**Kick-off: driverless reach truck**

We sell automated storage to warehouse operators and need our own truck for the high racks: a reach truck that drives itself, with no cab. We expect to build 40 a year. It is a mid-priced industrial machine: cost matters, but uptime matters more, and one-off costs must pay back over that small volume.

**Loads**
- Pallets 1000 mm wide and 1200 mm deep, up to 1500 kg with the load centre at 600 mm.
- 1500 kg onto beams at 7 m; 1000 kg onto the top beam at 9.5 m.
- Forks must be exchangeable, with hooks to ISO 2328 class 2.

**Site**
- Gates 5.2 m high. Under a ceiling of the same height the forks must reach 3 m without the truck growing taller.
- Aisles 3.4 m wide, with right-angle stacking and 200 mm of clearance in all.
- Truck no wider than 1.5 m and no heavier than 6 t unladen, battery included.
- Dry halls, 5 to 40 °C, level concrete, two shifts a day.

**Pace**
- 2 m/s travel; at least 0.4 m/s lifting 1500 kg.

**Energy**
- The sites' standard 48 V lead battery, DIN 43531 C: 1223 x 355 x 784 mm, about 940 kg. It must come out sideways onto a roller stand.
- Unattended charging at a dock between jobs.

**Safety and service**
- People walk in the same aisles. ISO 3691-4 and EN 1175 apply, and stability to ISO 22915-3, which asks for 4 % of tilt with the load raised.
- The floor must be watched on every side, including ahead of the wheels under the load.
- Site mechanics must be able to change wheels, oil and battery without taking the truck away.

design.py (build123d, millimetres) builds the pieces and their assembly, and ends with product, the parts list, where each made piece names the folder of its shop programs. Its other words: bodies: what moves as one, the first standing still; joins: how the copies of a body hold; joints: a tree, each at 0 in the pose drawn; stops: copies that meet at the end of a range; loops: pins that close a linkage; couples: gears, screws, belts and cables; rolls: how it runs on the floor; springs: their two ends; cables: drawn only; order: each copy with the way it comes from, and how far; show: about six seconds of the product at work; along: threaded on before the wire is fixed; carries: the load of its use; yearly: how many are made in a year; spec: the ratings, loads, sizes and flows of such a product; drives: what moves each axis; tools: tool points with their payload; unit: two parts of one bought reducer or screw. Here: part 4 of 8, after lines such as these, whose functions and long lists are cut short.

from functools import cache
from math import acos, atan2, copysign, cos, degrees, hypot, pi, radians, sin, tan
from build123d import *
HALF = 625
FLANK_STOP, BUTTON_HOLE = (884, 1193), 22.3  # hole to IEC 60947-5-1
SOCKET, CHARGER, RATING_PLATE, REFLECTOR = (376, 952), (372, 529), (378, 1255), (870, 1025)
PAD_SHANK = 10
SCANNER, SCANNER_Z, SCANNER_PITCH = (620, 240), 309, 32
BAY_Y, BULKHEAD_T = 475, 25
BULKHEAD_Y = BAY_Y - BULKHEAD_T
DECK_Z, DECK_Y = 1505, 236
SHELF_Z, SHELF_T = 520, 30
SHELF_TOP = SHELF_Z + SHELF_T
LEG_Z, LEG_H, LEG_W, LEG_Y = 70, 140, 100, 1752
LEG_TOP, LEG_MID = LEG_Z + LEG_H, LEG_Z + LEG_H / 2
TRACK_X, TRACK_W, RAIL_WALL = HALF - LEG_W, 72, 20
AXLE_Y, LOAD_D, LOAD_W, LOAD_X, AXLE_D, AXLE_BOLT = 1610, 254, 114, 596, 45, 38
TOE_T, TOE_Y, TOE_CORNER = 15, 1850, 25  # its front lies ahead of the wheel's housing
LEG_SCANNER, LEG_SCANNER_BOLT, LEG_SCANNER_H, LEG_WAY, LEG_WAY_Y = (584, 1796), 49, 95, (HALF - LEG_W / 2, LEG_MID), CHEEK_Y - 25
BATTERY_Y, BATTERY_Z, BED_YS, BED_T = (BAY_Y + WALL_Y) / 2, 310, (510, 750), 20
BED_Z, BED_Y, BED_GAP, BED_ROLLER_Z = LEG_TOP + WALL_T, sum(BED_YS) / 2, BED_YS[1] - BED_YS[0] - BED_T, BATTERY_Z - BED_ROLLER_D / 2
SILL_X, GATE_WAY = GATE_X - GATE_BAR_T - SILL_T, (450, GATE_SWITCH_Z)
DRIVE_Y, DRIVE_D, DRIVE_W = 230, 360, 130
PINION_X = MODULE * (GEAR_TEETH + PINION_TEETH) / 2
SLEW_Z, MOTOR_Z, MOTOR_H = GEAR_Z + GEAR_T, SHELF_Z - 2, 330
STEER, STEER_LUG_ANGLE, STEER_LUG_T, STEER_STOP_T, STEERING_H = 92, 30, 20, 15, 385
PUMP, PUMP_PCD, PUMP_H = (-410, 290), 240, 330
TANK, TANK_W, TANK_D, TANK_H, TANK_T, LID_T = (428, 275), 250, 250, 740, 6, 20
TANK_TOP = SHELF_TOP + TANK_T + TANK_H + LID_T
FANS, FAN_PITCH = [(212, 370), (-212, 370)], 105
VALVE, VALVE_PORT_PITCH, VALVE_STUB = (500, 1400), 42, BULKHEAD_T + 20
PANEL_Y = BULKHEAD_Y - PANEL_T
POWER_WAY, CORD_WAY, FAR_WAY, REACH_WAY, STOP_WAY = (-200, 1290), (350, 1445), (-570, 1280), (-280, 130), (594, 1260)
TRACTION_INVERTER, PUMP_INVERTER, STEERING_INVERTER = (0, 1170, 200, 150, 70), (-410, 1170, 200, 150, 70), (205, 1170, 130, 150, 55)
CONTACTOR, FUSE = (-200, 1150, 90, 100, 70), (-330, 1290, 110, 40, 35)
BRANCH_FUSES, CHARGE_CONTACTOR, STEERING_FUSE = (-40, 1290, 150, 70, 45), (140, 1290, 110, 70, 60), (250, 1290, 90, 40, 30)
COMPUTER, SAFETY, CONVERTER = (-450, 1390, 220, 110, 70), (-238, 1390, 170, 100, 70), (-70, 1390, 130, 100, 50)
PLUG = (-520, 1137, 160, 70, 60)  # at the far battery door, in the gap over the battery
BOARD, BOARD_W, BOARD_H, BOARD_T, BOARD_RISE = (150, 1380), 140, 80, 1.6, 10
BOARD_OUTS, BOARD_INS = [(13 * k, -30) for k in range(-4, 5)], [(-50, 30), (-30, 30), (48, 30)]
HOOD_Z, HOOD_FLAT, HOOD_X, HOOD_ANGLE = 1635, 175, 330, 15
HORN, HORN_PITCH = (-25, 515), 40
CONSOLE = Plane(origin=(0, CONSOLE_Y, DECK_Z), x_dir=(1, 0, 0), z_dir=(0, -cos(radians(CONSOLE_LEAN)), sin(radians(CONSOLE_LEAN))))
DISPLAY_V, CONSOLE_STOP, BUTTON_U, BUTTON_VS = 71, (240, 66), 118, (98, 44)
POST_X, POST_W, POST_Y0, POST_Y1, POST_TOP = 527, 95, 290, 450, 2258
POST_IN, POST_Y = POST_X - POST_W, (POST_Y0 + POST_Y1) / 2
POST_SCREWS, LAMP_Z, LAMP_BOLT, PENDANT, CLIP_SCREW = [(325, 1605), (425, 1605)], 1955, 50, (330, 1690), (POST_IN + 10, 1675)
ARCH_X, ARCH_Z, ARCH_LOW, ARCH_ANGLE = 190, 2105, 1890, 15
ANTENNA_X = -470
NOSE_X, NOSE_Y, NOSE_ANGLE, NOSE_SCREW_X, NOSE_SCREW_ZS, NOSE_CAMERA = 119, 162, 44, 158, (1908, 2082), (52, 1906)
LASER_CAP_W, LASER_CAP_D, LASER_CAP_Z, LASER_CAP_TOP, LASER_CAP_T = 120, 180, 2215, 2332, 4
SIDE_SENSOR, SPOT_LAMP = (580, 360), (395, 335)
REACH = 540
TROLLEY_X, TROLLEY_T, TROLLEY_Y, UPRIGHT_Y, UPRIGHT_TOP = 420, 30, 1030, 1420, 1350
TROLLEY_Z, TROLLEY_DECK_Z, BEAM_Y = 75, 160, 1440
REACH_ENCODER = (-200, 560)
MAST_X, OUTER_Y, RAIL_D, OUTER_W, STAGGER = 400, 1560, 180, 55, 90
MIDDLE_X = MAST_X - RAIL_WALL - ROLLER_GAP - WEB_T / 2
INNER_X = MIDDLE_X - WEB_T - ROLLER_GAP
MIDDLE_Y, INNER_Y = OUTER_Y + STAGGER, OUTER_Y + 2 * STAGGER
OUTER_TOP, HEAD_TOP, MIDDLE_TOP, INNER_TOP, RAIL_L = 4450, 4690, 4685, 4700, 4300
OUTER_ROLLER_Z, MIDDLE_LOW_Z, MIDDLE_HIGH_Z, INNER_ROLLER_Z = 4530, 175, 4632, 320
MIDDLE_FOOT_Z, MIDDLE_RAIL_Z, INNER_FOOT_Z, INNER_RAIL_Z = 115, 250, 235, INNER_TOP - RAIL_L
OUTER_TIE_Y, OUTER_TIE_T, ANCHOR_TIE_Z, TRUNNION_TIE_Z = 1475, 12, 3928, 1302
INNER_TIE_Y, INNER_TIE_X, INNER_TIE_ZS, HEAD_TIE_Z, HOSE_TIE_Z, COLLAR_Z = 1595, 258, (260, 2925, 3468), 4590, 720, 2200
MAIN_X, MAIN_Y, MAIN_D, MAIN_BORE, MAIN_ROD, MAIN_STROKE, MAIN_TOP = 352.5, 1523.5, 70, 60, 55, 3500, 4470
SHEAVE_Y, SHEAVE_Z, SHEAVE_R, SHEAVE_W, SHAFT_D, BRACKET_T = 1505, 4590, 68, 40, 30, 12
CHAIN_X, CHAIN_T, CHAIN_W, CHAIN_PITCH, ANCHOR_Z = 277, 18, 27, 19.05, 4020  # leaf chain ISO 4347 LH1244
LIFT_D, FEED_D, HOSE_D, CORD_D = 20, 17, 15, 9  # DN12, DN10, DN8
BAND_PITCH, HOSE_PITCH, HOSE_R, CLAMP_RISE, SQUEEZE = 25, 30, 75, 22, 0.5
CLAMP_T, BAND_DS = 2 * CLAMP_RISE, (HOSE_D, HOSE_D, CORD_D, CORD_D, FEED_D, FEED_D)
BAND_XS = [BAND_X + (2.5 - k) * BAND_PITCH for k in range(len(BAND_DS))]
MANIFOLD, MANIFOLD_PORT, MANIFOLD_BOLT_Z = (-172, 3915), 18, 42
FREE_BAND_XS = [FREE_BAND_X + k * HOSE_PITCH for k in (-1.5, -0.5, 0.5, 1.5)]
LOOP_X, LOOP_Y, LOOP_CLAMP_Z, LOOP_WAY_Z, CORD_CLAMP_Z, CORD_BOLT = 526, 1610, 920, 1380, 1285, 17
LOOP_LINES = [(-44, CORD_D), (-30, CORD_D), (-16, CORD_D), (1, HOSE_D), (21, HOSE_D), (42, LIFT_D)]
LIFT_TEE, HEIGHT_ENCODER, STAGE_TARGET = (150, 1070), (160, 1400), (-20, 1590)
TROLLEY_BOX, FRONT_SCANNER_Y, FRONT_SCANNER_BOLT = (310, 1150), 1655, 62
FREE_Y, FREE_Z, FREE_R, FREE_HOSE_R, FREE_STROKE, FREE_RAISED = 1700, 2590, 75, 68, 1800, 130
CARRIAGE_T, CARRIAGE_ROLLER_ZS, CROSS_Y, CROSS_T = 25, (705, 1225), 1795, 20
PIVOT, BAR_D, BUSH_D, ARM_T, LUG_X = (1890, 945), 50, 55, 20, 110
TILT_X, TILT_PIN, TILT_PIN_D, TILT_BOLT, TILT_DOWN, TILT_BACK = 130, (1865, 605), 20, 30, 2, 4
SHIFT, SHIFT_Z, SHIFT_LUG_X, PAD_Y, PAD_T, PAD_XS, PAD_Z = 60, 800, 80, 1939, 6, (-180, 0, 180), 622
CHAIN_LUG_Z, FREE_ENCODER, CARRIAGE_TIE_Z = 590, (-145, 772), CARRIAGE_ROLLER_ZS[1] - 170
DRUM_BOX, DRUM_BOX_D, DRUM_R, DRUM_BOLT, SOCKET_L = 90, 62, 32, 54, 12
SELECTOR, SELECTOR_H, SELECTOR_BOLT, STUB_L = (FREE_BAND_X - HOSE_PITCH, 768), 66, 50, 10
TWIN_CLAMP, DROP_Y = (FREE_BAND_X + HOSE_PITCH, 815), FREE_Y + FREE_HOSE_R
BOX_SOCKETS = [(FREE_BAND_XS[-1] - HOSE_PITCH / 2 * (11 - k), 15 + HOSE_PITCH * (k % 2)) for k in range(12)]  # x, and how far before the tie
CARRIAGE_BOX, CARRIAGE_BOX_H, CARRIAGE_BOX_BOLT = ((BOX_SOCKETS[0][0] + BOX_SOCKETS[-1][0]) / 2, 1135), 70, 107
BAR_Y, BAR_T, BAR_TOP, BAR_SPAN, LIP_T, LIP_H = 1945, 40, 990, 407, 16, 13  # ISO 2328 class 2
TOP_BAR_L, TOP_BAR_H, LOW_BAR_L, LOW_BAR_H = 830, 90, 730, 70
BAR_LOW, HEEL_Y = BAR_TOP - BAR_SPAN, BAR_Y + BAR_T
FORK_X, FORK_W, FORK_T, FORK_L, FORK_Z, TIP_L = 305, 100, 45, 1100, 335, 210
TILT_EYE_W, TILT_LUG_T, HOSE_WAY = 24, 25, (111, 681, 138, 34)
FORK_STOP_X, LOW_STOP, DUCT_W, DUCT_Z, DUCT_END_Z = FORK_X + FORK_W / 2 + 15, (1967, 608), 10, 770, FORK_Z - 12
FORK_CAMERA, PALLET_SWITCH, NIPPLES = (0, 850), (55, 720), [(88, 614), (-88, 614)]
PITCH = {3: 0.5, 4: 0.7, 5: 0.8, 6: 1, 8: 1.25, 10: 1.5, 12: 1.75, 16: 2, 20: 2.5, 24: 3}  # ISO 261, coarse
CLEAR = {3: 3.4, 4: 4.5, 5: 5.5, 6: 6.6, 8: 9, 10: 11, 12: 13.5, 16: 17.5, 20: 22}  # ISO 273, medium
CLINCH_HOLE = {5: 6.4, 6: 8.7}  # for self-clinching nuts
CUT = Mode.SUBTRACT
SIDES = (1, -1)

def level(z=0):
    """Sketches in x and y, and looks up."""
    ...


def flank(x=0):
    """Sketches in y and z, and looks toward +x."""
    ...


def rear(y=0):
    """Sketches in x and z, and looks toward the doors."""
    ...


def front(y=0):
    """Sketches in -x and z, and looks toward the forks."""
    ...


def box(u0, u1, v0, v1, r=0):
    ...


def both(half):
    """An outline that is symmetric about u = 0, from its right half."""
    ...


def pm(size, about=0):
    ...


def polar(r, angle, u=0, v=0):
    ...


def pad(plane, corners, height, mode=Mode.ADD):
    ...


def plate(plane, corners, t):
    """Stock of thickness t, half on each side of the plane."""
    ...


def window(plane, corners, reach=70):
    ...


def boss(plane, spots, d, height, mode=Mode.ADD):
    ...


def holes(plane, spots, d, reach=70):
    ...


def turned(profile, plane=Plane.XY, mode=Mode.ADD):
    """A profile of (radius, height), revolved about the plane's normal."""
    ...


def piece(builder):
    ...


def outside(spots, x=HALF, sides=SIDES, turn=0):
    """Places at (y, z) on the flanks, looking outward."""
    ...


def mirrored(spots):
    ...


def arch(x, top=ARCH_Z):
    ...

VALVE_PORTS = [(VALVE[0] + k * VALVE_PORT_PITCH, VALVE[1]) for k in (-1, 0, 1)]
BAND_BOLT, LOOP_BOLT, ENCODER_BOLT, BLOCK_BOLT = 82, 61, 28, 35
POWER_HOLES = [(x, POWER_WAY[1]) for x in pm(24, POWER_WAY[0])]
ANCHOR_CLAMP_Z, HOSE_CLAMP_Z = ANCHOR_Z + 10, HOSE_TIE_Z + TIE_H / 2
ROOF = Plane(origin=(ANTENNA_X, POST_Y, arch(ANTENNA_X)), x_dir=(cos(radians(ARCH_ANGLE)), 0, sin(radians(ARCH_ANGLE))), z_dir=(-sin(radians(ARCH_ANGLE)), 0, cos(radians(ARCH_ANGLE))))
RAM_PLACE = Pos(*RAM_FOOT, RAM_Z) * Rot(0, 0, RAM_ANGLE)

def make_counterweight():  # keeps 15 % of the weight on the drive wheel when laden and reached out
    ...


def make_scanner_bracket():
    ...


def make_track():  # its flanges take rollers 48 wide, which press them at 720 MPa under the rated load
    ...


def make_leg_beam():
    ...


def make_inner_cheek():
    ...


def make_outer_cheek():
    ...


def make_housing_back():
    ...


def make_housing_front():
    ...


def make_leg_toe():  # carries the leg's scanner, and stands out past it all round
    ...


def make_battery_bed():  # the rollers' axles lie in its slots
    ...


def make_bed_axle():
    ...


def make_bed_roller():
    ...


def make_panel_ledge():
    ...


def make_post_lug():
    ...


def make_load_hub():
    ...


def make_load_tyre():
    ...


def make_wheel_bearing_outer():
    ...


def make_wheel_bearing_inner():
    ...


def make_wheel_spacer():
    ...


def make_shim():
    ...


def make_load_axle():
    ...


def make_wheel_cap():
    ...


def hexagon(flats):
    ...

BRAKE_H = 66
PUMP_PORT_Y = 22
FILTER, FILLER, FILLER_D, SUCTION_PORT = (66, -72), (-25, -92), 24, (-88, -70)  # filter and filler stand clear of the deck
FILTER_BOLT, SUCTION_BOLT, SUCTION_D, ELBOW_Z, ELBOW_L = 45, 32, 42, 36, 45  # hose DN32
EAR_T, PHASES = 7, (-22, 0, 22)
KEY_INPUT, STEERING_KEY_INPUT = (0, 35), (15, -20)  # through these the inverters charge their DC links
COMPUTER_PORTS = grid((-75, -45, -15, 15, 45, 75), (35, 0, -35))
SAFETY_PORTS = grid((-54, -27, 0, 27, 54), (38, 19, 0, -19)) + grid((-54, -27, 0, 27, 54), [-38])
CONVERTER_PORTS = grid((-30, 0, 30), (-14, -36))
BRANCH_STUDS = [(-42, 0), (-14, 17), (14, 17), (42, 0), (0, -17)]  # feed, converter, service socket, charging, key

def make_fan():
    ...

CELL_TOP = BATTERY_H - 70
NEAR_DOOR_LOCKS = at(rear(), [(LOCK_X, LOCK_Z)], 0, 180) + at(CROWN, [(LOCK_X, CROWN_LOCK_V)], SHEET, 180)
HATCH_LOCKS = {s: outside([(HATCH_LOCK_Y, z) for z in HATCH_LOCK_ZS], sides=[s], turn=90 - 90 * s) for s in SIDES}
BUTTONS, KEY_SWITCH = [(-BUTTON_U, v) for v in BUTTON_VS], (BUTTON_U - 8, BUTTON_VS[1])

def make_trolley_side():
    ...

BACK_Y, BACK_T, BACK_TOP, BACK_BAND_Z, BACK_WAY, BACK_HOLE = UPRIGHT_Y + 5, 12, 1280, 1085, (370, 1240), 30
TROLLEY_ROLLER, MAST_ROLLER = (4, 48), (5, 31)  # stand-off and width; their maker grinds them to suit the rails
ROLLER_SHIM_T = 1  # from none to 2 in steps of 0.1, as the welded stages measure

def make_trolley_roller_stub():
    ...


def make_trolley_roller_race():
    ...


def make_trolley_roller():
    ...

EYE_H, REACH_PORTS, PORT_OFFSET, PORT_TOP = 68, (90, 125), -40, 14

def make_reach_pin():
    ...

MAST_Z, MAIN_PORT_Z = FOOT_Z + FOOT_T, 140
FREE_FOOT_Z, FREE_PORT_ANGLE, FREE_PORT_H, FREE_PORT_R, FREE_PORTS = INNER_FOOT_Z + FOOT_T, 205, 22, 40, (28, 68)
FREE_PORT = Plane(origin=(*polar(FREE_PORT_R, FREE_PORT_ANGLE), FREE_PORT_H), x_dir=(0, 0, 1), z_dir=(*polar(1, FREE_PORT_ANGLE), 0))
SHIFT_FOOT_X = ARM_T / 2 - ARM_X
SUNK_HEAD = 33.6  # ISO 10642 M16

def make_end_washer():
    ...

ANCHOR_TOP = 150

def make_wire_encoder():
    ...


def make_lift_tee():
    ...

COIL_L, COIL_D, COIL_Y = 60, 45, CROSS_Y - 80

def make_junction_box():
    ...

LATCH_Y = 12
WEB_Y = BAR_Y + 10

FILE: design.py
def make_frame_web():
    with BuildPart() as web:
        pad(front(), box(10 - LOW_BAR_L / 2, LOW_BAR_L / 2 - 10, BAR_LOW + LOW_BAR_H, BAR_TOP - TOP_BAR_H), 20)
        for s in SIDES:
            window(rear(), box(s * 175, s * 300, 690, 865, 25))
        holes(rear(), [(x, z) for x, middle in (FORK_CAMERA, *mirrored([PALLET_SWITCH])) for z in pm(BLOCK_BOLT, middle)], 6)
        window(rear(), box(-30, 30, 690, 790, 15))
    return piece(web)


def make_bar_lug():
    with BuildPart() as lug:
        plate(flank(), [(BAR_Y, PIVOT[1] - 45), (BAR_Y, PIVOT[1] + 30), (PIVOT[0] + 25, PIVOT[1] + 45), (PIVOT[0] - 45, PIVOT[1] + 45, 40), (PIVOT[0] - 45, PIVOT[1] - 45, 40)], CARRIAGE_T)
        holes(flank(), [PIVOT], BUSH_D)
    return piece(lug)


def make_shift_lug():  # its hook keeps the frame on the slide pad
    hook_y, beam_top = PAD_Y - 21, PAD_Z + 27
    with BuildPart() as lug:
        pad(flank(), [(WEB_Y, BAR_LOW + LOW_BAR_H + 5), (WEB_Y, SHIFT_Z + 45), (PIVOT[0] - 24, SHIFT_Z + 25, 15), (PIVOT[0] - 24, SHIFT_Z - 30, 15), (hook_y - 20, beam_top + 40), (hook_y - 20, PAD_Z + 5, 5), (hook_y, PAD_Z + 5), (hook_y, beam_top + 9)], 20)
        holes(flank(), [(PIVOT[0], SHIFT_Z)], CLEAR[12])
    return piece(lug)


TIP_Y, HOOK_TOP, TIP_BOLT_YS = FORK_T + FORK_L - TIP_L, BAR_TOP + 25, (25, 60)


def make_fork():
    """From the heel's back, with the hooks of ISO 2328 class 2."""
    sole, lip, middle, w = FORK_Z - FORK_T, -LIP_T - 0.3, FORK_T / 2, DUCT_W / 2
    top_hook = [(FORK_T, BAR_TOP - 20), (15, HOOK_TOP), (2 - BAR_T, HOOK_TOP, 5), (2 - BAR_T, BAR_TOP - LIP_H + 0.5), (lip, BAR_TOP - LIP_H + 0.5), (lip, BAR_TOP), (0, BAR_TOP)]
    low_hook = [(0, BAR_LOW - 0.3), (lip - 0.7, BAR_LOW - 0.3), (lip - 0.7, BAR_LOW + LIP_H - 2), (4 - BAR_T, BAR_LOW + LIP_H - 2), (4 - BAR_T, BAR_LOW - 22, 5), (0, BAR_LOW - 35)]
    with BuildPart() as fork:
        plate(flank(), [(0, sole, 40), (600, sole), (TIP_Y, sole + 8), (TIP_Y, FORK_Z - 16), (TIP_Y, FORK_Z), (FORK_T, FORK_Z, 20), *top_hook, *low_hook], FORK_W)
        pad(level(sole + 8), box(-FORK_W / 2 + 12, FORK_W / 2 - 12, TIP_Y, TIP_Y + 80), 14)
        holes(level(sole), [(0, TIP_Y + y) for y in TIP_BOLT_YS], CLEAR[6], 30)
        boss(level(sole), [(0, TIP_Y + y) for y in TIP_BOLT_YS], 11, 15, CUT)
        boss(level(BAR_TOP - LIP_H), [(0, LATCH_Y - BAR_T)], 16, 40, CUT)
        # the tip sensor's lead runs in a covered duct along the neutral axis, and comes in from either flank
        duct = [[(middle + s * w, DUCT_Z), (middle + s * w, sole + middle + s * w, 25 - s * w), (TIP_Y + 1, DUCT_END_Z + s * w)] for s in SIDES]
        pad(flank(-w), duct[0] + duct[1][::-1], DUCT_W, CUT)
        window(flank(), box(middle - w, middle + w, DUCT_Z - 25, DUCT_Z + 10, 3))
    return piece(fork)


def make_fork_tip():
    sole, w = FORK_Z - FORK_T + 8, FORK_W / 2
    with BuildPart() as tip:
        plate(flank(), [(0, sole), (TIP_L - 70, sole), (TIP_L, FORK_Z - 24), (TIP_L, FORK_Z - 5), (TIP_L - 40, FORK_Z), (0, FORK_Z)], FORK_W)
        pad(level(sole - 1), both([(w, 0), (w, TIP_L - 25, 10), (w - 20, TIP_L, 10)]), FORK_T, Mode.INTERSECT)
        pad(level(sole), box(11.7 - w, w - 11.7, 0, 81), 14, CUT)
        boss(level(sole + 14), [(0, y) for y in TIP_BOLT_YS], 6, 14, CUT)
    return piece(tip)


def make_latch_pin():
    with BuildPart() as pin:
        turned([(0, -48), (5, -48), (5, -36), (8, -36), (8, 0), (11, 0), (11, 8), (6, 8), (6, 14), (14, 16), (14, 26, 4), (0, 26)])
    return piece(pin)


# ---------------------------------------------------------------- fasteners
CAP_HEAD = {3: (5.5, 2.5), 4: (7, 3), 5: (8.5, 4), 6: (10, 5), 8: (13, 6), 10: (16, 8), 12: (18, 10), 16: (24, 14)}  # ISO 4762: head, key
BUTTON_HEAD = {4: (7.6, 2.2, 2.5), 5: (9.5, 2.75, 3), 6: (10.5, 3.3, 4), 8: (14, 4.4, 5), 10: (17.5, 5.5, 6)}  # ISO 7380: head, height, key


def shank(d, length):
    return [(0, -length), (d / 2 - 0.5, -length), (d / 2, 0.5 - length), (d / 2, 0)]


@cache
def cap_screw(d, length):
    head, key = CAP_HEAD[d]
    with BuildPart() as screw:
        turned([*shank(d, length), (head / 2, 0), (head / 2, 0.9 * d), (head / 2 - 0.1 * d, d), (0, d)])
        pad(level(0.45 * d), hexagon(key), d, CUT)
    return piece(screw)


@cache
def button_screw(d, length):
    head, height, key = BUTTON_HEAD[d]
    with BuildPart() as screw:
        turned([*shank(d, length), (head / 2, 0), (head / 2, 0.15 * height), (0.41 * head, 0.6 * height), (0.7 * key, height), (0, height)])
        pad(level(0.35 * height), hexagon(key), d, CUT)
    return piece(screw)


def sunk_screw(d, length):
    with BuildPart() as screw:
        turned([*shank(d, length)[:-1], (d / 2, (d - SUNK_HEAD) / 2), (SUNK_HEAD / 2, 0), (0, 0)])
        pad(level(-5), hexagon(10), 5, CUT)
    return piece(screw)


@cache
def clinch_nut(d):
    across, height = {5: (8.7, 2), 6: (11, 4)}[d]
    with BuildPart() as nut:
        turned([(d / 2, -0.9), (CLINCH_HOLE[d] / 2, -0.9), (CLINCH_HOLE[d] / 2, 0), (across / 2, 0), (across / 2, height), (d / 2, height)])
    return piece(nut)


@cache
def set_screw(d, length):
    with BuildPart() as screw:
        turned([*shank(d, length), (0, 0)])
        pad(level(-0.6 * d), hexagon(d / 2), d, CUT)
    return piece(screw)


NUT_H = 14.8  # ISO 4032 M16


def make_anchor_nut():
    with BuildPart() as nut:
        pad(level(), hexagon(24), NUT_H)
        holes(level(), [(0, 0)], 16)
    return piece(nut)


# ---------------------------------------------------------------- words for the product
GREY, DARK, LIGHT, RED, YELLOW = "#3b3d3e paint", "#2a2a2a paint", "#8e9092 paint", "#8c1416 paint", "#e2a70c paint"
S355, S235, DC01, C45 = "structural steel S355", "mild steel S235", "steel DC01", "steel C45"
CRMO, SHAFT, ALU, POM, EPDM = "alloy steel 42CrMo4", "hardened shaft steel", "aluminium 5052-H32", "acetal (POM)", "rubber EPDM"
WEAR, BRONZE, STAINLESS, NBR = "wear steel 450 HB", "phosphor bronze", "stainless steel 304", "rubber NBR"
UP, DOWN, FORWARD, BACK, NEAR, FAR = (0, 0, 1), (0, 0, -1), (0, 1, 0), (0, -1, 0), (1, 0, 0), (-1, 0, 0)
FLANKS = ("near", "far")
LOAD_WHEELS = outside([(AXLE_Y, LOAD_D / 2)], LOAD_X)


def made(folder, material, finish, **more):
    return {"folder": folder, "material": material, "finish": finish, **more}


def bought(name, material, finish, grams, threads=()):
    return {"bought": name, "material": material, "finish": finish, "grams": grams, **({"threads": threads} if threads else {})}


def threads(plane, spots, d, depth):
    return [{"male": False, "d": d, "pitch": PITCH[d], "from": list(plane.from_local_coords((u, v, 0))), "to": list(plane.from_local_coords((u, v, -depth)))} for u, v in spots]


def neck(d, end, male=True, pitch=1.5):
    return {"male": male, "d": d, "pitch": pitch, "from": [0, 0, end], "to": [0, 0, 0]}


def copies(name, first, last):
    return [f"{name}-{k}" for k in range(first, last + 1)]


def joined(kind, copy, *others):
    return [[copy, other, kind] for other in others]


def put(names, way=None, travel=None, **more):
    return {"put": names, **({"from": way, "travel": travel} if way else {}), **more}


def hinge(name, parent, point, axis, span=None, moves=None, **more):
    return {"name": name, "type": "hinge", "on": parent, "moves": moves or name, "at": list(point), "axis": list(axis), **({"range": span} if span else {}), **more}


def slide(name, parent, moves, point, axis, span, **more):
    return {"name": name, "type": "slide", "on": parent, "moves": moves, "at": list(point), "axis": list(axis), "range": span, **more}


ON_COLLAR = Pos(0, 0, MAST_ROLLER[0] - ROLLER_SHIM_T)
MAST_ROLLERS = [(parent, (s * x, y, z)) for parent, x, y, zs in (
    ("middle stage", MIDDLE_X + 26, MIDDLE_Y, [MIDDLE_LOW_Z]),
    ("inner stage", INNER_X + 26, INNER_Y, [INNER_ROLLER_Z]),
    ("carriage", INNER_X - 26, INNER_Y + STAGGER, CARRIAGE_ROLLER_ZS),
    ("trolley", MIDDLE_X + 26, INNER_Y, [OUTER_ROLLER_Z]),
    ("middle stage", INNER_X + 26, MIDDLE_Y + RAIL_D, [MIDDLE_HIGH_Z])) for s in SIDES for z in zs]
LOCKS = [*zip(["near battery door"] * 2, HATCH_LOCKS[1], (-1, 1)), *zip(["far battery door"] * 2, HATCH_LOCKS[-1], (1, -1)), *zip(["near door"] * 2, NEAR_DOOR_LOCKS, (1, 1))]


# ---------------------------------------------------------------- cables, hoses and chains
def line(d, *way, finish="#454342 rubber", bend=None):
    """A line through its corners (x, y, z) or (x, y, z, radius), each rounded; a name says which body carries the corners after it."""
    body, corners, through = "chassis", [], []
    for item in way:
        if isinstance(item, str):
            body = item
        else:
            x, y, z, r, *_ = *item, bend or 3.1 * d
            corners.append((body, Vector(x, y, z), r))
    ways = [(b[1] - a[1]).normalized() for a, b in zip(corners, corners[1:])]
    for (body, corner, r), before, after in zip(corners, ways[:1] + ways, ways + ways[-1:]):
        half = radians(before.get_angle(after)) / 2
        middle = [(corner + (after - before).normalized() * r * (1 / cos(half) - 1), (before + after).normalized())] if half > 0.4 else []
        for point, heading in ((corner - before * r * tan(half), before), *middle, (corner + after * r * tan(half), after)):
            if not through or (point - Vector(through[-1][1])).length > 1:
                through.append([body, [round(c, 2) for c in point], [round(c, 4) for c in heading]])
    return {"d": d, "finish": finish, "through": through}


def over(x, y, z, r):
    """The corners round the top of a pulley, from its back to its front."""
    return [(x, y - r, z + r, r), (x, y + r, z + r, r)]


def terminal(unit, u, v):
    return (unit[0] + u, PANEL_Y - unit[4] - 12, unit[1] + v)


def port(point, lane=0):
    """From a socket out into one of the lanes before the electrical plate."""
    return [point, (point[0], 338 - 7 * (lane % 5), point[2])]


def dressed(k, start, end):
    """Lead k of the harness: from its socket to the high or the low run, by its load's height, along that, and off to its load."""
    (x0, y, _), (x1, _, z1) = start[-1], end[0]
    run = HIGH_RUN_Z if z1 > LOW_RUN_Z else LOW_RUN_Z
    z = run + 7 * (k % 3)
    end = [(*p[:2], z) if isinstance(p, tuple) and p[2] == run else p for p in end]
    corners = [(x0, y, z)] + [(x1, y, z)] * (abs(x1 - x0) > SHORTEST_LEG)
    return start + [c for c in corners if (Vector(c) - Vector(end[0])).length > SHORTEST_LEG] + end


def up_through_deck(x, y, z):
    return [(x, y, HIGH_RUN_Z), (x, y, z)]


def to_console(u, v, depth):
    back = CONSOLE.from_local_coords((u, v, -depth))
    return up_through_deck(u, 410, back.Z) + [back]


def to_lamp(s):
    return up_through_deck(s * 485, POST_Y, LAMP_Z) + [(s * (POST_X - 16), POST_Y, LAMP_Z)]


def to_flank_stop(s, way):
    x, z = s * STOP_WAY[0], STOP_WAY[1]
    return [(way[0], 350, way[1]), (way[0], 520, way[1]), (x, 780, z), (x, FLANK_STOP[0], z), (x, FLANK_STOP[0], FLANK_STOP[1] + 19)]


def to_scanner(s):
    return [(s * 582, 260, HIGH_RUN_Z), (s * 582, 260, 1380), (s * 582, 190, 1250), (s * 582, 190, 480), (s * 500, 175, 400), (s * 500, 175, 250), (s * (SCANNER[0] - 46), 220, 250)]


def to_low_way(k, x, z):
    """Lead k down the drive bay's far corner, along the bulkhead under the shelf, and to its bush."""
    lane, y, run = -570 - 8 * k, BULKHEAD_Y - 12, SHELF_Z - 15 - 8 * k
    across = [(lane, y, run), (x, y, run)] if abs(x - lane) > SHORTEST_LEG else [(lane, y, z + 100)]
    return [(lane, 330, 1150), (lane, y, 1020), *across, (x, y, z)]


def to_gate_switch(k, s):
    x, z = s * GATE_WAY[0], GATE_WAY[1]
    return to_low_way(k, x, z) + [(x, BED_Y, z), (s * (SILL_X - 27), BED_Y, z)]


def to_leg_scanner(k, s):
    """Inside the leg's beam, then on the track in the lee of the wheel's housing."""
    (x, z), lee, y = LEG_WAY, s * (TRACK_X - 5), LEG_SCANNER[1] - 34
    return to_low_way(k, s * x, z) + [(s * x, LEG_WAY_Y, z), (s * x, LEG_WAY_Y, LEG_TOP + 22), (lee, LEG_WAY_Y, LEG_TOP + 22), (lee, LEG_WAY_Y + 45, LEG_TOP + 4),
                                      (lee, y, LEG_TOP + 4), (s * LEG_SCANNER[0], y, LEG_TOP + 4), (s * LEG_SCANNER[0], y, LEG_Z + TOE_T + LEG_SCANNER_H)]


def to_fan(x, y):
    return [(x + 40, 335, 1040), (x + 40, y + 50, 960), (x + 40, y + 50, SHELF_TOP + 38)]


def through_loop(k):
    """From the battery bay down into the hanging loop, and up to the trolley's clamp."""
    x, y = LOOP_X + LOOP_LINES[k][0], LOOP_Y - REACH - 200
    return [(x, y, LOOP_WAY_Z), (x, y, LOOP_SAG_Z), "trolley", (x, LOOP_Y, LOOP_SAG_Z)]


def behind_mast(k, z):
    """On from the loop's clamp, through the trolley's side and round the outer rail."""
    return [(LOOP_X + LOOP_LINES[k][0], LOOP_Y, z), (MAST_X + 10, LOOP_Y, z), (MAST_X + 10, BAND_Y, z)]


def hanging(cable):
    """Leaves the bottom of the loop to hang by itself."""
    low = [k for k, (_, point, _) in enumerate(cable["through"]) if point[0] > MAST_X and point[2] < LOOP_HANG_Z]
    for k in (low[0], low[-1]):
        cable["through"][k][1][2] = LOOP_HANG_Z
    del cable["through"][low[0] + 1:low[-1]]
    return cable


def over_mast(k):
    """From the clamp on the anchor tie, over the middle stage's pulley, to the clamp on the hose tie."""
    x = BAND_XS[k]
    return [(x, BAND_Y, ANCHOR_CLAMP_Z + 70), "middle stage", (x, SHEAVE_Y - HOSE_R, SHEAVE_Z - 50), *over(x, SHEAVE_Y, SHEAVE_Z, HOSE_R),
            "inner stage", (x, SHEAVE_Y + HOSE_R, HOSE_CLAMP_Z + 210), (x, FRONT_BAND_Y, HOSE_CLAMP_Z + 70)]


def to_carriage(k, start, turn_z):
    """Line k of the band: through the loop, over the mast's head and the free ram, and down to the carriage:
    a hose to the selector valve, a cord through the hose way and up to the box."""
    x, low_z = FREE_BAND_XS[k], 655 - 25 * k
    end = [(x, DROP_Y, SELECTOR[1] + SELECTOR_H / 2 + STUB_L)] if k < 2 else [(x, DROP_Y, HOSE_WAY[1]), *from_box(5 + 2 * k, HOSE_WAY[1])[:0:-1]]
    way = [*start, *through_loop(4 - k), *behind_mast(4 - k, turn_z), (BAND_XS[k], BAND_Y, turn_z), *over_mast(k),
           (BAND_XS[k], FRONT_BAND_Y, low_z, FREE_HOSE_R), (x, FREE_Y - FREE_HOSE_R, low_z, FREE_HOSE_R),
           "free ram", *over(x, FREE_Y, FREE_Z, FREE_HOSE_R), "carriage", *end]
    return hanging(line(BAND_DS[k], *way))


def to_free_ram(k, side, port_z):
    """Line k of the band, from the manifold to the valve in the free-lift cylinder's cap."""
    x, (px, py, pz) = MANIFOLD[0] + side * MANIFOLD_PORT, Vector(0, FREE_Y, FREE_FOOT_Z) + FREE_PORT.from_local_coords((18, 0, port_z))
    return line(FEED_D, "trolley", (x, BAND_Y, MANIFOLD[1] + 20), (x, BAND_Y, MANIFOLD[1] + 40), (BAND_XS[k], BAND_Y, ANCHOR_CLAMP_Z - 25), *over_mast(k),
                (BAND_XS[k], FRONT_BAND_Y, HOSE_TIE_Z - 40), (px, py, pz + 130), (px, py, pz), bend=HOSE_R)


def from_valve(k):
    (x, z), y = VALVE_PORTS[k - 3], BULKHEAD_Y + VALVE_STUB
    return [(x, y, z), (x, y + 50, z), (LOOP_X + LOOP_LINES[k][0], 690, LOOP_WAY_Z)]


def from_controls(k):
    x, z = polar(13, 90 * k, *CORD_WAY)
    socket, y = (SAFETY_LEADS[6], SAFETY_LEADS[7], COMPUTER_LEADS[17])[k][0], 294 - 14 * (k < 2)
    return [socket, (socket[0], y, socket[2]), (220, y, socket[2]), (x, 294, z), (x, 540, z), (LOOP_X + LOOP_LINES[k][0], 720, LOOP_WAY_Z)]


def from_selector(column, row, z):
    """Down from one of the six ports."""
    x, y = FREE_BAND_XS[column], DROP_Y - row * HOSE_PITCH
    return ["carriage", (x, y, SELECTOR[1] - SELECTOR_H / 2 - STUB_L), (x, y, z)]


def from_box(k, z):
    """From socket k down the front of the carriage's plate."""
    (x, rise), top = BOX_SOCKETS[k], CARRIAGE_BOX[1] - CARRIAGE_BOX_H / 2 - SOCKET_L
    y = CROSS_Y + CROSS_T + rise
    jog = [(x, y, top - 35), (x, LANE_Y, top - 80)] if y > LANE_Y else []
    return ["carriage", (x, y, top), *jog, (x, LANE_Y, z)]


def to_fork_tip(s):
    """Through the frame's web, in at the shank's flank and along the fork's duct."""
    x, y = s * FORK_X, HEEL_Y + FORK_T / 2
    return ["fork frame", (s * 20, 1915, 720), (s * 20, y, DUCT_Z - 2), (x, y, DUCT_Z - 2), (x, y, FORK_Z - FORK_T / 2, 25), (x, HEEL_Y + TIP_Y, DUCT_END_Z)]


def to_reach_port(k, along):
    x, y, z = (RAM_PLACE * Pos(along, PORT_OFFSET, PORT_TOP)).position
    return line(HOSE_D, (450 + 30 * k, 424, VALVE[1] - 55), (450 + 30 * k, 424, 1200 - 60 * k), (345 + 30 * k, 424, 1080 - 60 * k), (345 + 30 * k, 424, 460), "reach barrel", (x, y, 300), (x, y, z), bend=FREE_HOSE_R)


PLUG_H, HIGH_RUN_Z, LOW_RUN_Z, SHORTEST_LEG = 8.5, 1466, 1295, 38
LOOP_SAG_Z, LOOP_HANG_Z, LANE_Y = 430, 680, CROSS_Y + CROSS_T + BOX_SOCKETS[0][1]
HIGH_PIPE_Z, LOW_PIPE_Z, TILT_PORT_YS = *pm(7, HOSE_WAY[1]), (CROSS_Y - 85, CROSS_Y - 27)
BAND_Y, FRONT_BAND_Y = OUTER_TIE_Y - CLAMP_RISE, INNER_TIE_Y - CLAMP_RISE
COMPUTER_LEADS, SAFETY_LEADS, CONVERTER_LEADS = ([port(terminal(unit, *spot), k) for k, spot in enumerate(spots)] for unit, spots in ((COMPUTER, COMPUTER_PORTS), (SAFETY, SAFETY_PORTS), (CONVERTER, CONVERTER_PORTS)))
OUT_LEADS, IN_LEADS = ([port((BOARD[0] + u, PANEL_Y - BOARD_RISE - BOARD_T - PLUG_H, BOARD[1] + v), k) for k, (u, v) in enumerate(spots)] for spots in (BOARD_OUTS, BOARD_INS))
TRACTION_PLUS, TRACTION_MINUS = ([terminal(TRACTION_INVERTER, u, v) for u in (-65, 65)] for v in (10, 45))
FUSE_OUT, FUSE_IN = (terminal(FUSE, u, 0) for u in (-25, 25))
STEERING_OUT, STEERING_IN = (terminal(STEERING_FUSE, u, 0) for u in pm(15))
PLUS_X, MINUS_X, PLUG_Y = *pm(20, PLUG[0]), BAY_Y + PLUG[4]
BRANCH_FEED, *BRANCHES = (terminal(BRANCH_FUSES, *spot) for spot in BRANCH_STUDS)
MAIN_IN, MAIN_OUT, CHARGE_OUT, CHARGE_IN = terminal(CONTACTOR, 0, -20), terminal(CONTACTOR, 0, 30), terminal(CHARGE_CONTACTOR, -22, 0), terminal(CHARGE_CONTACTOR, 22, 0)
SUCTION_X, SUCTION_Y, RETURN_Y = TANK[0] + SUCTION_PORT[0] - ELBOW_L, TANK[1] + SUCTION_PORT[1], TANK[1] + FILTER[1]
STUD_Y, POLE_Z, PLUG_TOP, TEE_Y = TRACTION_PLUS[0][1], BATTERY_Z + CELL_TOP + 22, PLUG[1] + PLUG[3] / 2, BACK_Y + BACK_T + 49
BRAKE_Z, PUMP_PORT_Z, TILT_TOP = MOTOR_Z + MOTOR_H, SHELF_TOP + PUMP_H + 80, TILT_PIN[1] + 26
RED_LEAD, ORANGE_LEAD, CHAIN, WIRE = {"finish": "red rubber"}, {"finish": "orange rubber"}, {"finish": "dark steel"}, {"finish": "black plastic"}

POWER_CABLES = [
    line(20, (-550, BATTERY_Y + 140, POLE_Z), (-550, BATTERY_Y + 140, PLUG[1]), (PLUS_X, BATTERY_Y - 20, PLUG[1]), (PLUS_X, PLUG_Y + 12, PLUG[1]), **RED_LEAD),
    line(20, (MINUS_X, BATTERY_Y - 30, POLE_Z), (MINUS_X, BATTERY_Y - 30, PLUG[1]), (MINUS_X, PLUG_Y + 12, PLUG[1])),
    line(20, (PLUS_X, 520, PLUG_TOP), (PLUS_X, 520, POWER_WAY[1]), (POWER_HOLES[1][0], 550, POWER_WAY[1]), (POWER_HOLES[1][0], FUSE_IN[1] - 6, POWER_WAY[1]), (FUSE_IN[0], FUSE_IN[1] - 6, FUSE_IN[2]), **RED_LEAD),
    line(20, (MINUS_X, 520, PLUG_TOP), (MINUS_X, 520, POWER_WAY[1] + 40), (POWER_HOLES[0][0], 610, POWER_WAY[1]), (POWER_HOLES[0][0], STUD_Y - 6, POWER_WAY[1]), (TRACTION_MINUS[0][0], STUD_Y - 6, TRACTION_MINUS[0][2])),
    line(16, TRACTION_MINUS[0], terminal(PUMP_INVERTER, 65, 45)),
    line(20, FUSE_OUT, (FUSE_OUT[0], 270, FUSE[1]), (FUSE_OUT[0], 270, MAIN_IN[2]), (MAIN_IN[0], 270, MAIN_IN[2]), MAIN_IN, **RED_LEAD),
    line(16, MAIN_OUT, TRACTION_PLUS[0], **RED_LEAD),
    line(16, MAIN_OUT, terminal(PUMP_INVERTER, 65, 10), **RED_LEAD),
    line(12, FUSE_OUT, (FUSE_OUT[0] + 30, 380, 1326), (BRANCH_FEED[0] - 50, 380, 1326), BRANCH_FEED, **RED_LEAD),
    line(10, MAIN_OUT, (MAIN_OUT[0], 298, MAIN_OUT[2]), (MAIN_OUT[0], 298, 1260), (STEERING_IN[0], 298, 1260), (STEERING_IN[0], 350, STEERING_IN[2]), STEERING_IN, **RED_LEAD),
    line(10, STEERING_OUT, (STEERING_OUT[0], 330, STEERING_OUT[2]), (STEERING_OUT[0], 330, 1150), (STEERING_INVERTER[0] - 30, 330, 1150), terminal(STEERING_INVERTER, -30, 10), **RED_LEAD),
    line(10, TRACTION_MINUS[1], terminal(STEERING_INVERTER, -30, 45)),
    *[line(14, terminal(TRACTION_INVERTER, u, -55), (u, DRIVE_Y, 1115), (u, DRIVE_Y, 1020), "drive unit", (u, DRIVE_Y + 111, 960), (u, DRIVE_Y + 111, BRAKE_Z - 15), **ORANGE_LEAD) for u in PHASES],
    *[line(16, terminal(PUMP_INVERTER, u, -55), (PUMP[0] + u, STUD_Y, 1040), (PUMP[0] + u, PUMP[1] + 116, 960), (PUMP[0] + u, PUMP[1] + 116, SHELF_TOP + PUMP_H - 15), **ORANGE_LEAD) for u in PHASES],
    line(12, terminal(STEERING_INVERTER, 0, -55), (STEERING_INVERTER[0], 377, 1020), (PINION_X, DRIVE_Y + 62, 940), (PINION_X, DRIVE_Y + 62, SHELF_TOP + 310), **ORANGE_LEAD),
    line(6, BRANCHES[0], (*BRANCHES[0][:2], 1326), (BRANCHES[0][0], 394, CONVERTER[1] - 50), **RED_LEAD),
    line(6, TRACTION_MINUS[1], (*TRACTION_MINUS[1][:2], 1305), (-5, 365, 1322), (-35, 400, CONVERTER[1] - 50)),
    line(12, (HALF - PAD_SHANK, CHARGER[0], CHARGER[1] + 48), (561, CHARGER[0], CHARGER[1] + 48), (561, CHARGER[0], 700), (561, 440, 800), (561, 440, 1005), (285, 440, 1005), (285, 355, 1080), (285, 355, 1245), (205, 355, 1245), CHARGE_IN, **RED_LEAD),
    line(12, CHARGE_OUT, (CHARGE_OUT[0] - 50, CHARGE_OUT[1], CHARGE_OUT[2]), BRANCHES[2], **RED_LEAD),
    line(12, (HALF - PAD_SHANK, CHARGER[0], CHARGER[1] - 48), (500, CHARGER[0], CHARGER[1] - 48), (405, 425, CHARGER[1] - 48), (405, 425, 980), (120, 425, 980), (120, 350, 1080), (120, 350, 1190), TRACTION_MINUS[1]),
    *[line(6, (HALF - 45, SOCKET[0], SOCKET[1] + 8 * s), (560, SOCKET[0], SOCKET[1] + 8 * s), (560, 425, 1030 + 5 * s), (90 + 8 * s, 425, 1030 + 5 * s), (90 + 8 * s, 350, 1080), (90 + 8 * s, 350, end[2] - 20), end, **colour)
      for s, end, colour in ((1, BRANCHES[1], RED_LEAD), (-1, TRACTION_MINUS[1], {}))],
]
HARNESS = [
    *[(CONVERTER_LEADS[k], load[::-1]) for k, load in enumerate((COMPUTER_LEADS[0], SAFETY_LEADS[0], IN_LEADS[0]))],
    (CONVERTER_LEADS[4], to_console(*KEY_SWITCH, 40)),

    (SAFETY_LEADS[1], COMPUTER_LEADS[1][::-1]),
    (SAFETY_LEADS[2], IN_LEADS[1][::-1]),
    (SAFETY_LEADS[3], to_flank_stop(-1, FAR_WAY)),
    (SAFETY_LEADS[4], to_console(*BUTTONS[1], 40)),
    (SAFETY_LEADS[5], to_scanner(-1)),
    (SAFETY_LEADS[8], to_console(*CONSOLE_STOP, 43)),
    (SAFETY_LEADS[9], to_flank_stop(1, polar(13, 270, *CORD_WAY))),
    (SAFETY_LEADS[10], to_scanner(1)),
    (SAFETY_LEADS[11], [(0, DRIVE_Y - 15, LOW_RUN_Z), (0, DRIVE_Y - 15, 1020), "drive unit", (0, DRIVE_Y - 15, BRAKE_Z + BRAKE_H + 34)]),
    (SAFETY_LEADS[12], port(terminal(PUMP_INVERTER, -45, 64))[::-1]),
    (SAFETY_LEADS[13], port(terminal(TRACTION_INVERTER, -45, 64))[::-1]),
    (SAFETY_LEADS[16], port(terminal(STEERING_INVERTER, 15, 5))[::-1]),
    (SAFETY_LEADS[14], port(terminal(CONTACTOR, 0, -41))[::-1]),
    (SAFETY_LEADS[17], [(PINION_X, DRIVE_Y + 15, LOW_RUN_Z), (PINION_X, DRIVE_Y + 15, SHELF_TOP + STEERING_H)]),
    (SAFETY_LEADS[18], [(VALVE[0] + 24, 280, HIGH_RUN_Z), (VALVE[0] + 24, 280, VALVE[1]), (VALVE[0] + 24, BULKHEAD_Y - 70, VALVE[1])]),
    *[(SAFETY_LEADS[19 + k], to_gate_switch(k, s)) for k, s in enumerate(SIDES)],
    *[(SAFETY_LEADS[19 + k], to_leg_scanner(k, s)) for k, s in enumerate(SIDES, 2)],
    (COMPUTER_LEADS[2], port(terminal(PUMP_INVERTER, -15, 64))[::-1]),
    (COMPUTER_LEADS[3], up_through_deck(-492, PENDANT[0], PENDANT[1]) + [(-POST_X, *PENDANT)]),
    (COMPUTER_LEADS[4], up_through_deck(-SIDE_SENSOR[0], SIDE_SENSOR[1], DECK_Z)),
    (SAFETY_LEADS[15], [(-582, 330, 1150), (-582, 420, 1020), (-582, 420, REACH_WAY[1]), (REACH_WAY[0], 420, REACH_WAY[1]), (REACH_WAY[0], 500, REACH_WAY[1]), (REACH_WAY[0], REACH_ENCODER[1], 95), (REACH_ENCODER[0] - 21, REACH_ENCODER[1], 95)]),
    (COMPUTER_LEADS[6], up_through_deck(ANTENNA_X, POST_Y, 1900) + [ROOF.from_local_coords((0, 0, -60)), ROOF.from_local_coords((0, 0, -13))]),
    (COMPUTER_LEADS[7], up_through_deck(HORN[0], 420, HOOD_Z - 25) + [(HORN[0], HORN[1] - 42, HOOD_Z - 25)]),
    (COMPUTER_LEADS[8], port(terminal(CHARGE_CONTACTOR, 0, 22))[::-1]),
    (COMPUTER_LEADS[9], up_through_deck(-455, 345, arch(455, ARCH_LOW + 30)) + [(-ARCH_X, 345, ARCH_LOW + 30), (0, 345, ARCH_LOW + 30), (0, 200, ARCH_LOW + 30), (0, NOSE_CAMERA[0] + 26, NOSE_CAMERA[1])]),
    (COMPUTER_LEADS[10], up_through_deck(460, 350, LASER_CAP_TOP - 66)),
    (COMPUTER_LEADS[11], IN_LEADS[2][::-1]),
    (COMPUTER_LEADS[12], to_console(*BUTTONS[0], 40)),
    (COMPUTER_LEADS[13], to_console(0, DISPLAY_V, 28)),
    (COMPUTER_LEADS[14], up_through_deck(*SIDE_SENSOR, DECK_Z)),
    (OUT_LEADS[0], port(terminal(CONTACTOR, 0, 5))[::-1]),
    (OUT_LEADS[1], [(10, DRIVE_Y - 20, LOW_RUN_Z), (10, DRIVE_Y - 20, 1020), "drive unit", (0, DRIVE_Y - 70, 970), (0, DRIVE_Y - 70, BRAKE_Z + BRAKE_H)]),
    (OUT_LEADS[2], [(400, 280, HIGH_RUN_Z), (400, 280, VALVE[1] + 26), (VALVE[0] - 48, 280, VALVE[1] + 26), (VALVE[0] - 48, BULKHEAD_Y - 120, VALVE[1] + 26)]),
    (port(terminal(STEERING_INVERTER, 15, 30)), [(VALVE[0], 280, HIGH_RUN_Z), (VALVE[0], 280, VALVE[1] + 26), (VALVE[0], BULKHEAD_Y - 120, VALVE[1] + 26)]),
    *[(OUT_LEADS[3 + k], to_fan(*spot)) for k, spot in enumerate(FANS[::-1])],
    *[(OUT_LEADS[5 + k], to_lamp(s)) for k, s in enumerate((-1, 1))],
    *[(OUT_LEADS[7 + k], up_through_deck(s * SPOT_LAMP[0], SPOT_LAMP[1], DECK_Z)) for k, s in enumerate((-1, 1))],
]
TRACTION_KEY, PUMP_KEY, STEERING_KEY = (port(terminal(unit, *spot), 1) for unit, spot in ((TRACTION_INVERTER, KEY_INPUT), (PUMP_INVERTER, KEY_INPUT), (STEERING_INVERTER, STEERING_KEY_INPUT)))
PRECHARGE_LEADS = [line(6, *way, **RED_LEAD) for way in (  # from the live side of the contactor, through the key switch, to each inverter
    dressed(1, port(BRANCHES[3], 2), to_console(KEY_SWITCH[0] - 8, KEY_SWITCH[1], 40)),
    dressed(2, port(TRACTION_KEY[0], 4), to_console(KEY_SWITCH[0] + 8, KEY_SWITCH[1], 40)),
    TRACTION_KEY + PUMP_KEY[::-1],
    TRACTION_KEY + STEERING_KEY[::-1],
)]
SIGNAL_CABLES = [line(6, *way) for way in (
    *[dressed(k, *ends) for k, ends in enumerate(HARNESS)],
    port(terminal(PUMP_INVERTER, 15, 64)) + port(terminal(TRACTION_INVERTER, -15, 64))[::-1],
    port(terminal(TRACTION_INVERTER, 15, 64)) + port(terminal(STEERING_INVERTER, 15, 55))[::-1],
    port(terminal(TRACTION_INVERTER, 45, 64)) + [(45, DRIVE_Y + 15, 1180), (12, DRIVE_Y + 15, 1020), "drive unit", (0, DRIVE_Y + 15, BRAKE_Z + BRAKE_H + 34)],
    port(terminal(PUMP_INVERTER, 45, 64)) + [(-470, 338, 1150), (-470, 338, SHELF_TOP + PUMP_H)],
    ["trolley", (TROLLEY_BOX[0] + 15, BAND_Y, TROLLEY_BOX[1] + BLOCK_BOLT - 9), (TROLLEY_BOX[0] + 15, BAND_Y, 1270), (HEIGHT_ENCODER[0], BAND_Y, 1270),
     (HEIGHT_ENCODER[0], BAND_Y, HEIGHT_ENCODER[1] - DRUM_BOX / 2 - SOCKET_L)],
    ["trolley", (TROLLEY_BOX[0] - 15, BACK_Y + BACK_T + 44, TROLLEY_BOX[1]), *[(x, 1508, z) for x, z in ((TROLLEY_BOX[0] - 15, TROLLEY_BOX[1]), (TROLLEY_BOX[0] - 15, 900), (LIFT_TEE[0] + 60, 780), (LIFT_TEE[0] + 60, 118))],
     (90, FRONT_SCANNER_Y - 30, 118), (53, FRONT_SCANNER_Y - 30, 118)],
    from_box(0, 890) + [(FREE_ENCODER[0], LANE_Y, 890), (FREE_ENCODER[0], CROSS_Y - CLAMP_RISE, 890), (FREE_ENCODER[0], CROSS_Y - CLAMP_RISE, FREE_ENCODER[1] + DRUM_BOX / 2 + SOCKET_L)],
    from_box(1, SHIFT_Z) + ["tilt frame", (-20, LANE_Y, SHIFT_Z), (-20, PIVOT[0] - 25, SHIFT_Z)],
    from_box(4, 715) + ["fork frame", (0, 1915, 715), (0, HEEL_Y + 15, 740), (25, HEEL_Y + 15, FORK_CAMERA[1] - BLOCK_BOLT + 9)],
    *[from_box(4 + s, 705) + ["fork frame", (s * 12, 1915, 705), (s * 12, HEEL_Y + 15, 705), (s * (PALLET_SWITCH[0] - 18), HEEL_Y + 15, 705)] for s in SIDES],
    *[from_box(4 + 2 * s, 724) + to_fork_tip(s) for s in SIDES],
    from_box(8, HIGH_PIPE_Z) + [(BOX_SOCKETS[8][0], 1740, HIGH_PIPE_Z), (TILT_X, 1740, TILT_TOP)],
    from_box(10, HIGH_PIPE_Z) + [(BOX_SOCKETS[10][0], COIL_Y, HIGH_PIPE_Z), (BOX_SOCKETS[10][0], COIL_Y, SELECTOR[1] - COIL_D / 2)],
)]
MAST_LINES = [
    hanging(line(LIFT_D, *from_valve(5), *through_loop(5), *behind_mast(5, 1055), (LIFT_TEE[0] + 45, BAND_Y, 1055))),
    to_carriage(0, from_valve(4), 1021),
    to_carriage(1, from_valve(3), 1004),
    to_carriage(2, from_controls(2), 990),
    to_carriage(3, from_controls(1), 979),
    hanging(line(CORD_D, *from_controls(0), *through_loop(0), (LOOP_X + LOOP_LINES[0][0], LOOP_Y, CORD_CLAMP_Z + 50), (460, UPRIGHT_Y - 18, CORD_CLAMP_Z + 50),
                 (BACK_WAY[0], UPRIGHT_Y - 18, CORD_CLAMP_Z + 50), (BACK_WAY[0], UPRIGHT_Y - 18, BACK_WAY[1]), (BACK_WAY[0], BAND_Y + 6, BACK_WAY[1]),
                 (BACK_WAY[0], BAND_Y + 6, TROLLEY_BOX[1]), (TROLLEY_BOX[0] + 30, BAND_Y + 6, TROLLEY_BOX[1]))),
    line(LIFT_D, "trolley", (LIFT_TEE[0] - 45, TEE_Y, 1080), (-200, TEE_Y, 1080), (-370, BAND_Y, 1080, 100), (-370, BAND_Y, MANIFOLD[1], 100), (MANIFOLD[0] - MANIFOLD_PORT - 12, BAND_Y, MANIFOLD[1])),
    *[to_free_ram(k, side, port_z) for k, side, port_z in zip((4, 5), SIDES, FREE_PORTS)],
    *[line(14, "trolley", (LIFT_TEE[0] + 25 * s, TEE_Y, LIFT_TEE[1] - BLOCK_BOLT + 9), (LIFT_TEE[0] + 25 * s, TEE_Y, 640), (LIFT_TEE[0] + 25 * s, MAIN_Y - 18, 540), (LIFT_TEE[0] + 25 * s, MAIN_Y - 18, MAIN_PORT_Z), (s * (MAIN_X - 30), MAIN_Y - 18, MAIN_PORT_Z)) for s in SIDES],
]
HOSES = [
    line(SUCTION_D, (SUCTION_X, SUCTION_Y, TANK_TOP + ELBOW_Z), (160, SUCTION_Y, TANK_TOP + ELBOW_Z), (160, 110, 1000), (-110, 110, 1000), (-240, PUMP[1] - PUMP_PORT_Y, PUMP_PORT_Z), (PUMP[0] + 56, PUMP[1] - PUMP_PORT_Y, PUMP_PORT_Z)),
    line(22, (PUMP[0] + 56, PUMP[1] + PUMP_PORT_Y, PUMP_PORT_Z), (-260, PUMP[1] + PUMP_PORT_Y, PUMP_PORT_Z), (-130, 400, 1050), (312, 424, 1050), (312, 424, 1410), (VALVE[0] - 70, 424, 1410)),
    line(22, (VALVE[0] - 70, 408, 1362), (350, 408, 1362), (350, 275, 1358), (*polar(36, 150, TANK[0] + FILTER[0], RETURN_Y), 1356)),
    *[to_reach_port(k, along) for k, along in enumerate(REACH_PORTS[::-1])],
    *[line(10, *from_selector(1, row, 690), (TILT_X, y, 660), (TILT_X, y, TILT_TOP)) for row, y in zip((2, 0), TILT_PORT_YS)],
    *[line(10, *start, (start[-1][0], 1832 + 12 * k, HIGH_PIPE_Z), (-TILT_X + 6 - 12 * k, 1832 + 12 * k, HIGH_PIPE_Z), (-TILT_X + 6 - 12 * k, y, HIGH_PIPE_Z), (-TILT_X, y, TILT_TOP))
      for k, (start, y) in enumerate(zip((from_selector(0, 2, HIGH_PIPE_Z) + [(62, DROP_Y, HIGH_PIPE_Z)], from_selector(0, 0, HIGH_PIPE_Z)), TILT_PORT_YS))],
    *[line(10, *start, (start[-1][0], 1854 + 12 * k, LOW_PIPE_Z), "tilt frame", (x, PIVOT[0], LOW_PIPE_Z), (x, PIVOT[0], SHIFT_Z - 25))
      for k, (start, x) in enumerate(((from_selector(0, 1, LOW_PIPE_Z), SHIFT_FOOT_X + 40), (from_selector(1, 1, LOW_PIPE_Z) + [(96, CROSS_Y - 5, LOW_PIPE_Z)], SHIFT_FOOT_X + 175)))],
]
CHAINS = [
    *[line(CHAIN_T, "trolley", (x, SHEAVE_Y - SHEAVE_R, ANCHOR_Z + ANCHOR_TOP), "middle stage", *over(x, SHEAVE_Y, SHEAVE_Z, SHEAVE_R), "inner stage", (x, SHEAVE_Y + SHEAVE_R, INNER_FOOT_Z + ANCHOR_TOP), **CHAIN) for x in pm(CHAIN_X)],
    line(CHAIN_T, "inner stage", (0, FREE_Y - FREE_R, COLLAR_Z + ANCHOR_TOP), "free ram", *over(0, FREE_Y, FREE_Z, FREE_R), "carriage", (0, FREE_Y + FREE_R, CHAIN_LUG_Z + ANCHOR_TOP), **CHAIN),
]
DRAW_WIRES = [
    line(1.5, (REACH_ENCODER[0], REACH_ENCODER[1] + 40, LEG_Z + CLAMP_RISE), "trolley", (REACH_ENCODER[0], BEAM_Y, LEG_Z + CLAMP_RISE), **WIRE),
    line(1.5, "trolley", (HEIGHT_ENCODER[0] + DRUM_R, BAND_Y, HEIGHT_ENCODER[1] + DRUM_BOX / 2 + SOCKET_L), "middle stage", (HEIGHT_ENCODER[0] + DRUM_R, BAND_Y, MIDDLE_TOP), **WIRE),
    line(1.5, "carriage", (FREE_ENCODER[0] - DRUM_R, CROSS_Y - CLAMP_RISE, FREE_ENCODER[1] - DRUM_BOX / 2 - SOCKET_L),
         "inner stage", (FREE_ENCODER[0] - DRUM_R, CROSS_Y - CLAMP_RISE, FREE_FOOT_Z), **WIRE),
]


if __name__ == "__main__":
    counterweight = make_counterweight()
    scanner_bracket = make_scanner_bracket()
    track = make_track()
    leg_beam = make_leg_beam()
    inner_cheek = make_inner_cheek()
    housing_back = make_housing_back()
    outer_cheek = make_outer_cheek()
    housing_front = make_housing_front()
    leg_toe = make_leg_toe()
    battery_bed = make_battery_bed()
    bed_axle = make_bed_axle()
    bed_roller = make_bed_roller()
    panel_ledge = make_panel_ledge()
    post_lug = make_post_lug()
    load_hub = make_load_hub()
    load_tyre = make_load_tyre()
    wheel_bearing_outer = make_wheel_bearing_outer()
    wheel_bearing_inner = make_wheel_bearing_inner()
    wheel_spacer = make_wheel_spacer()
    shim = make_shim()
    load_axle = make_load_axle()
    wheel_cap = make_wheel_cap()
    end_washer = make_end_washer()
    fan = make_fan()
    reach_pin = make_reach_pin()
    wire_encoder = make_wire_encoder()
    trolley_side = make_trolley_side()
    trolley_roller_stub = make_trolley_roller_stub()
    trolley_roller_race = make_trolley_roller_race()
    trolley_roller = make_trolley_roller()
    lift_tee = make_lift_tee()
    junction_box = make_junction_box()
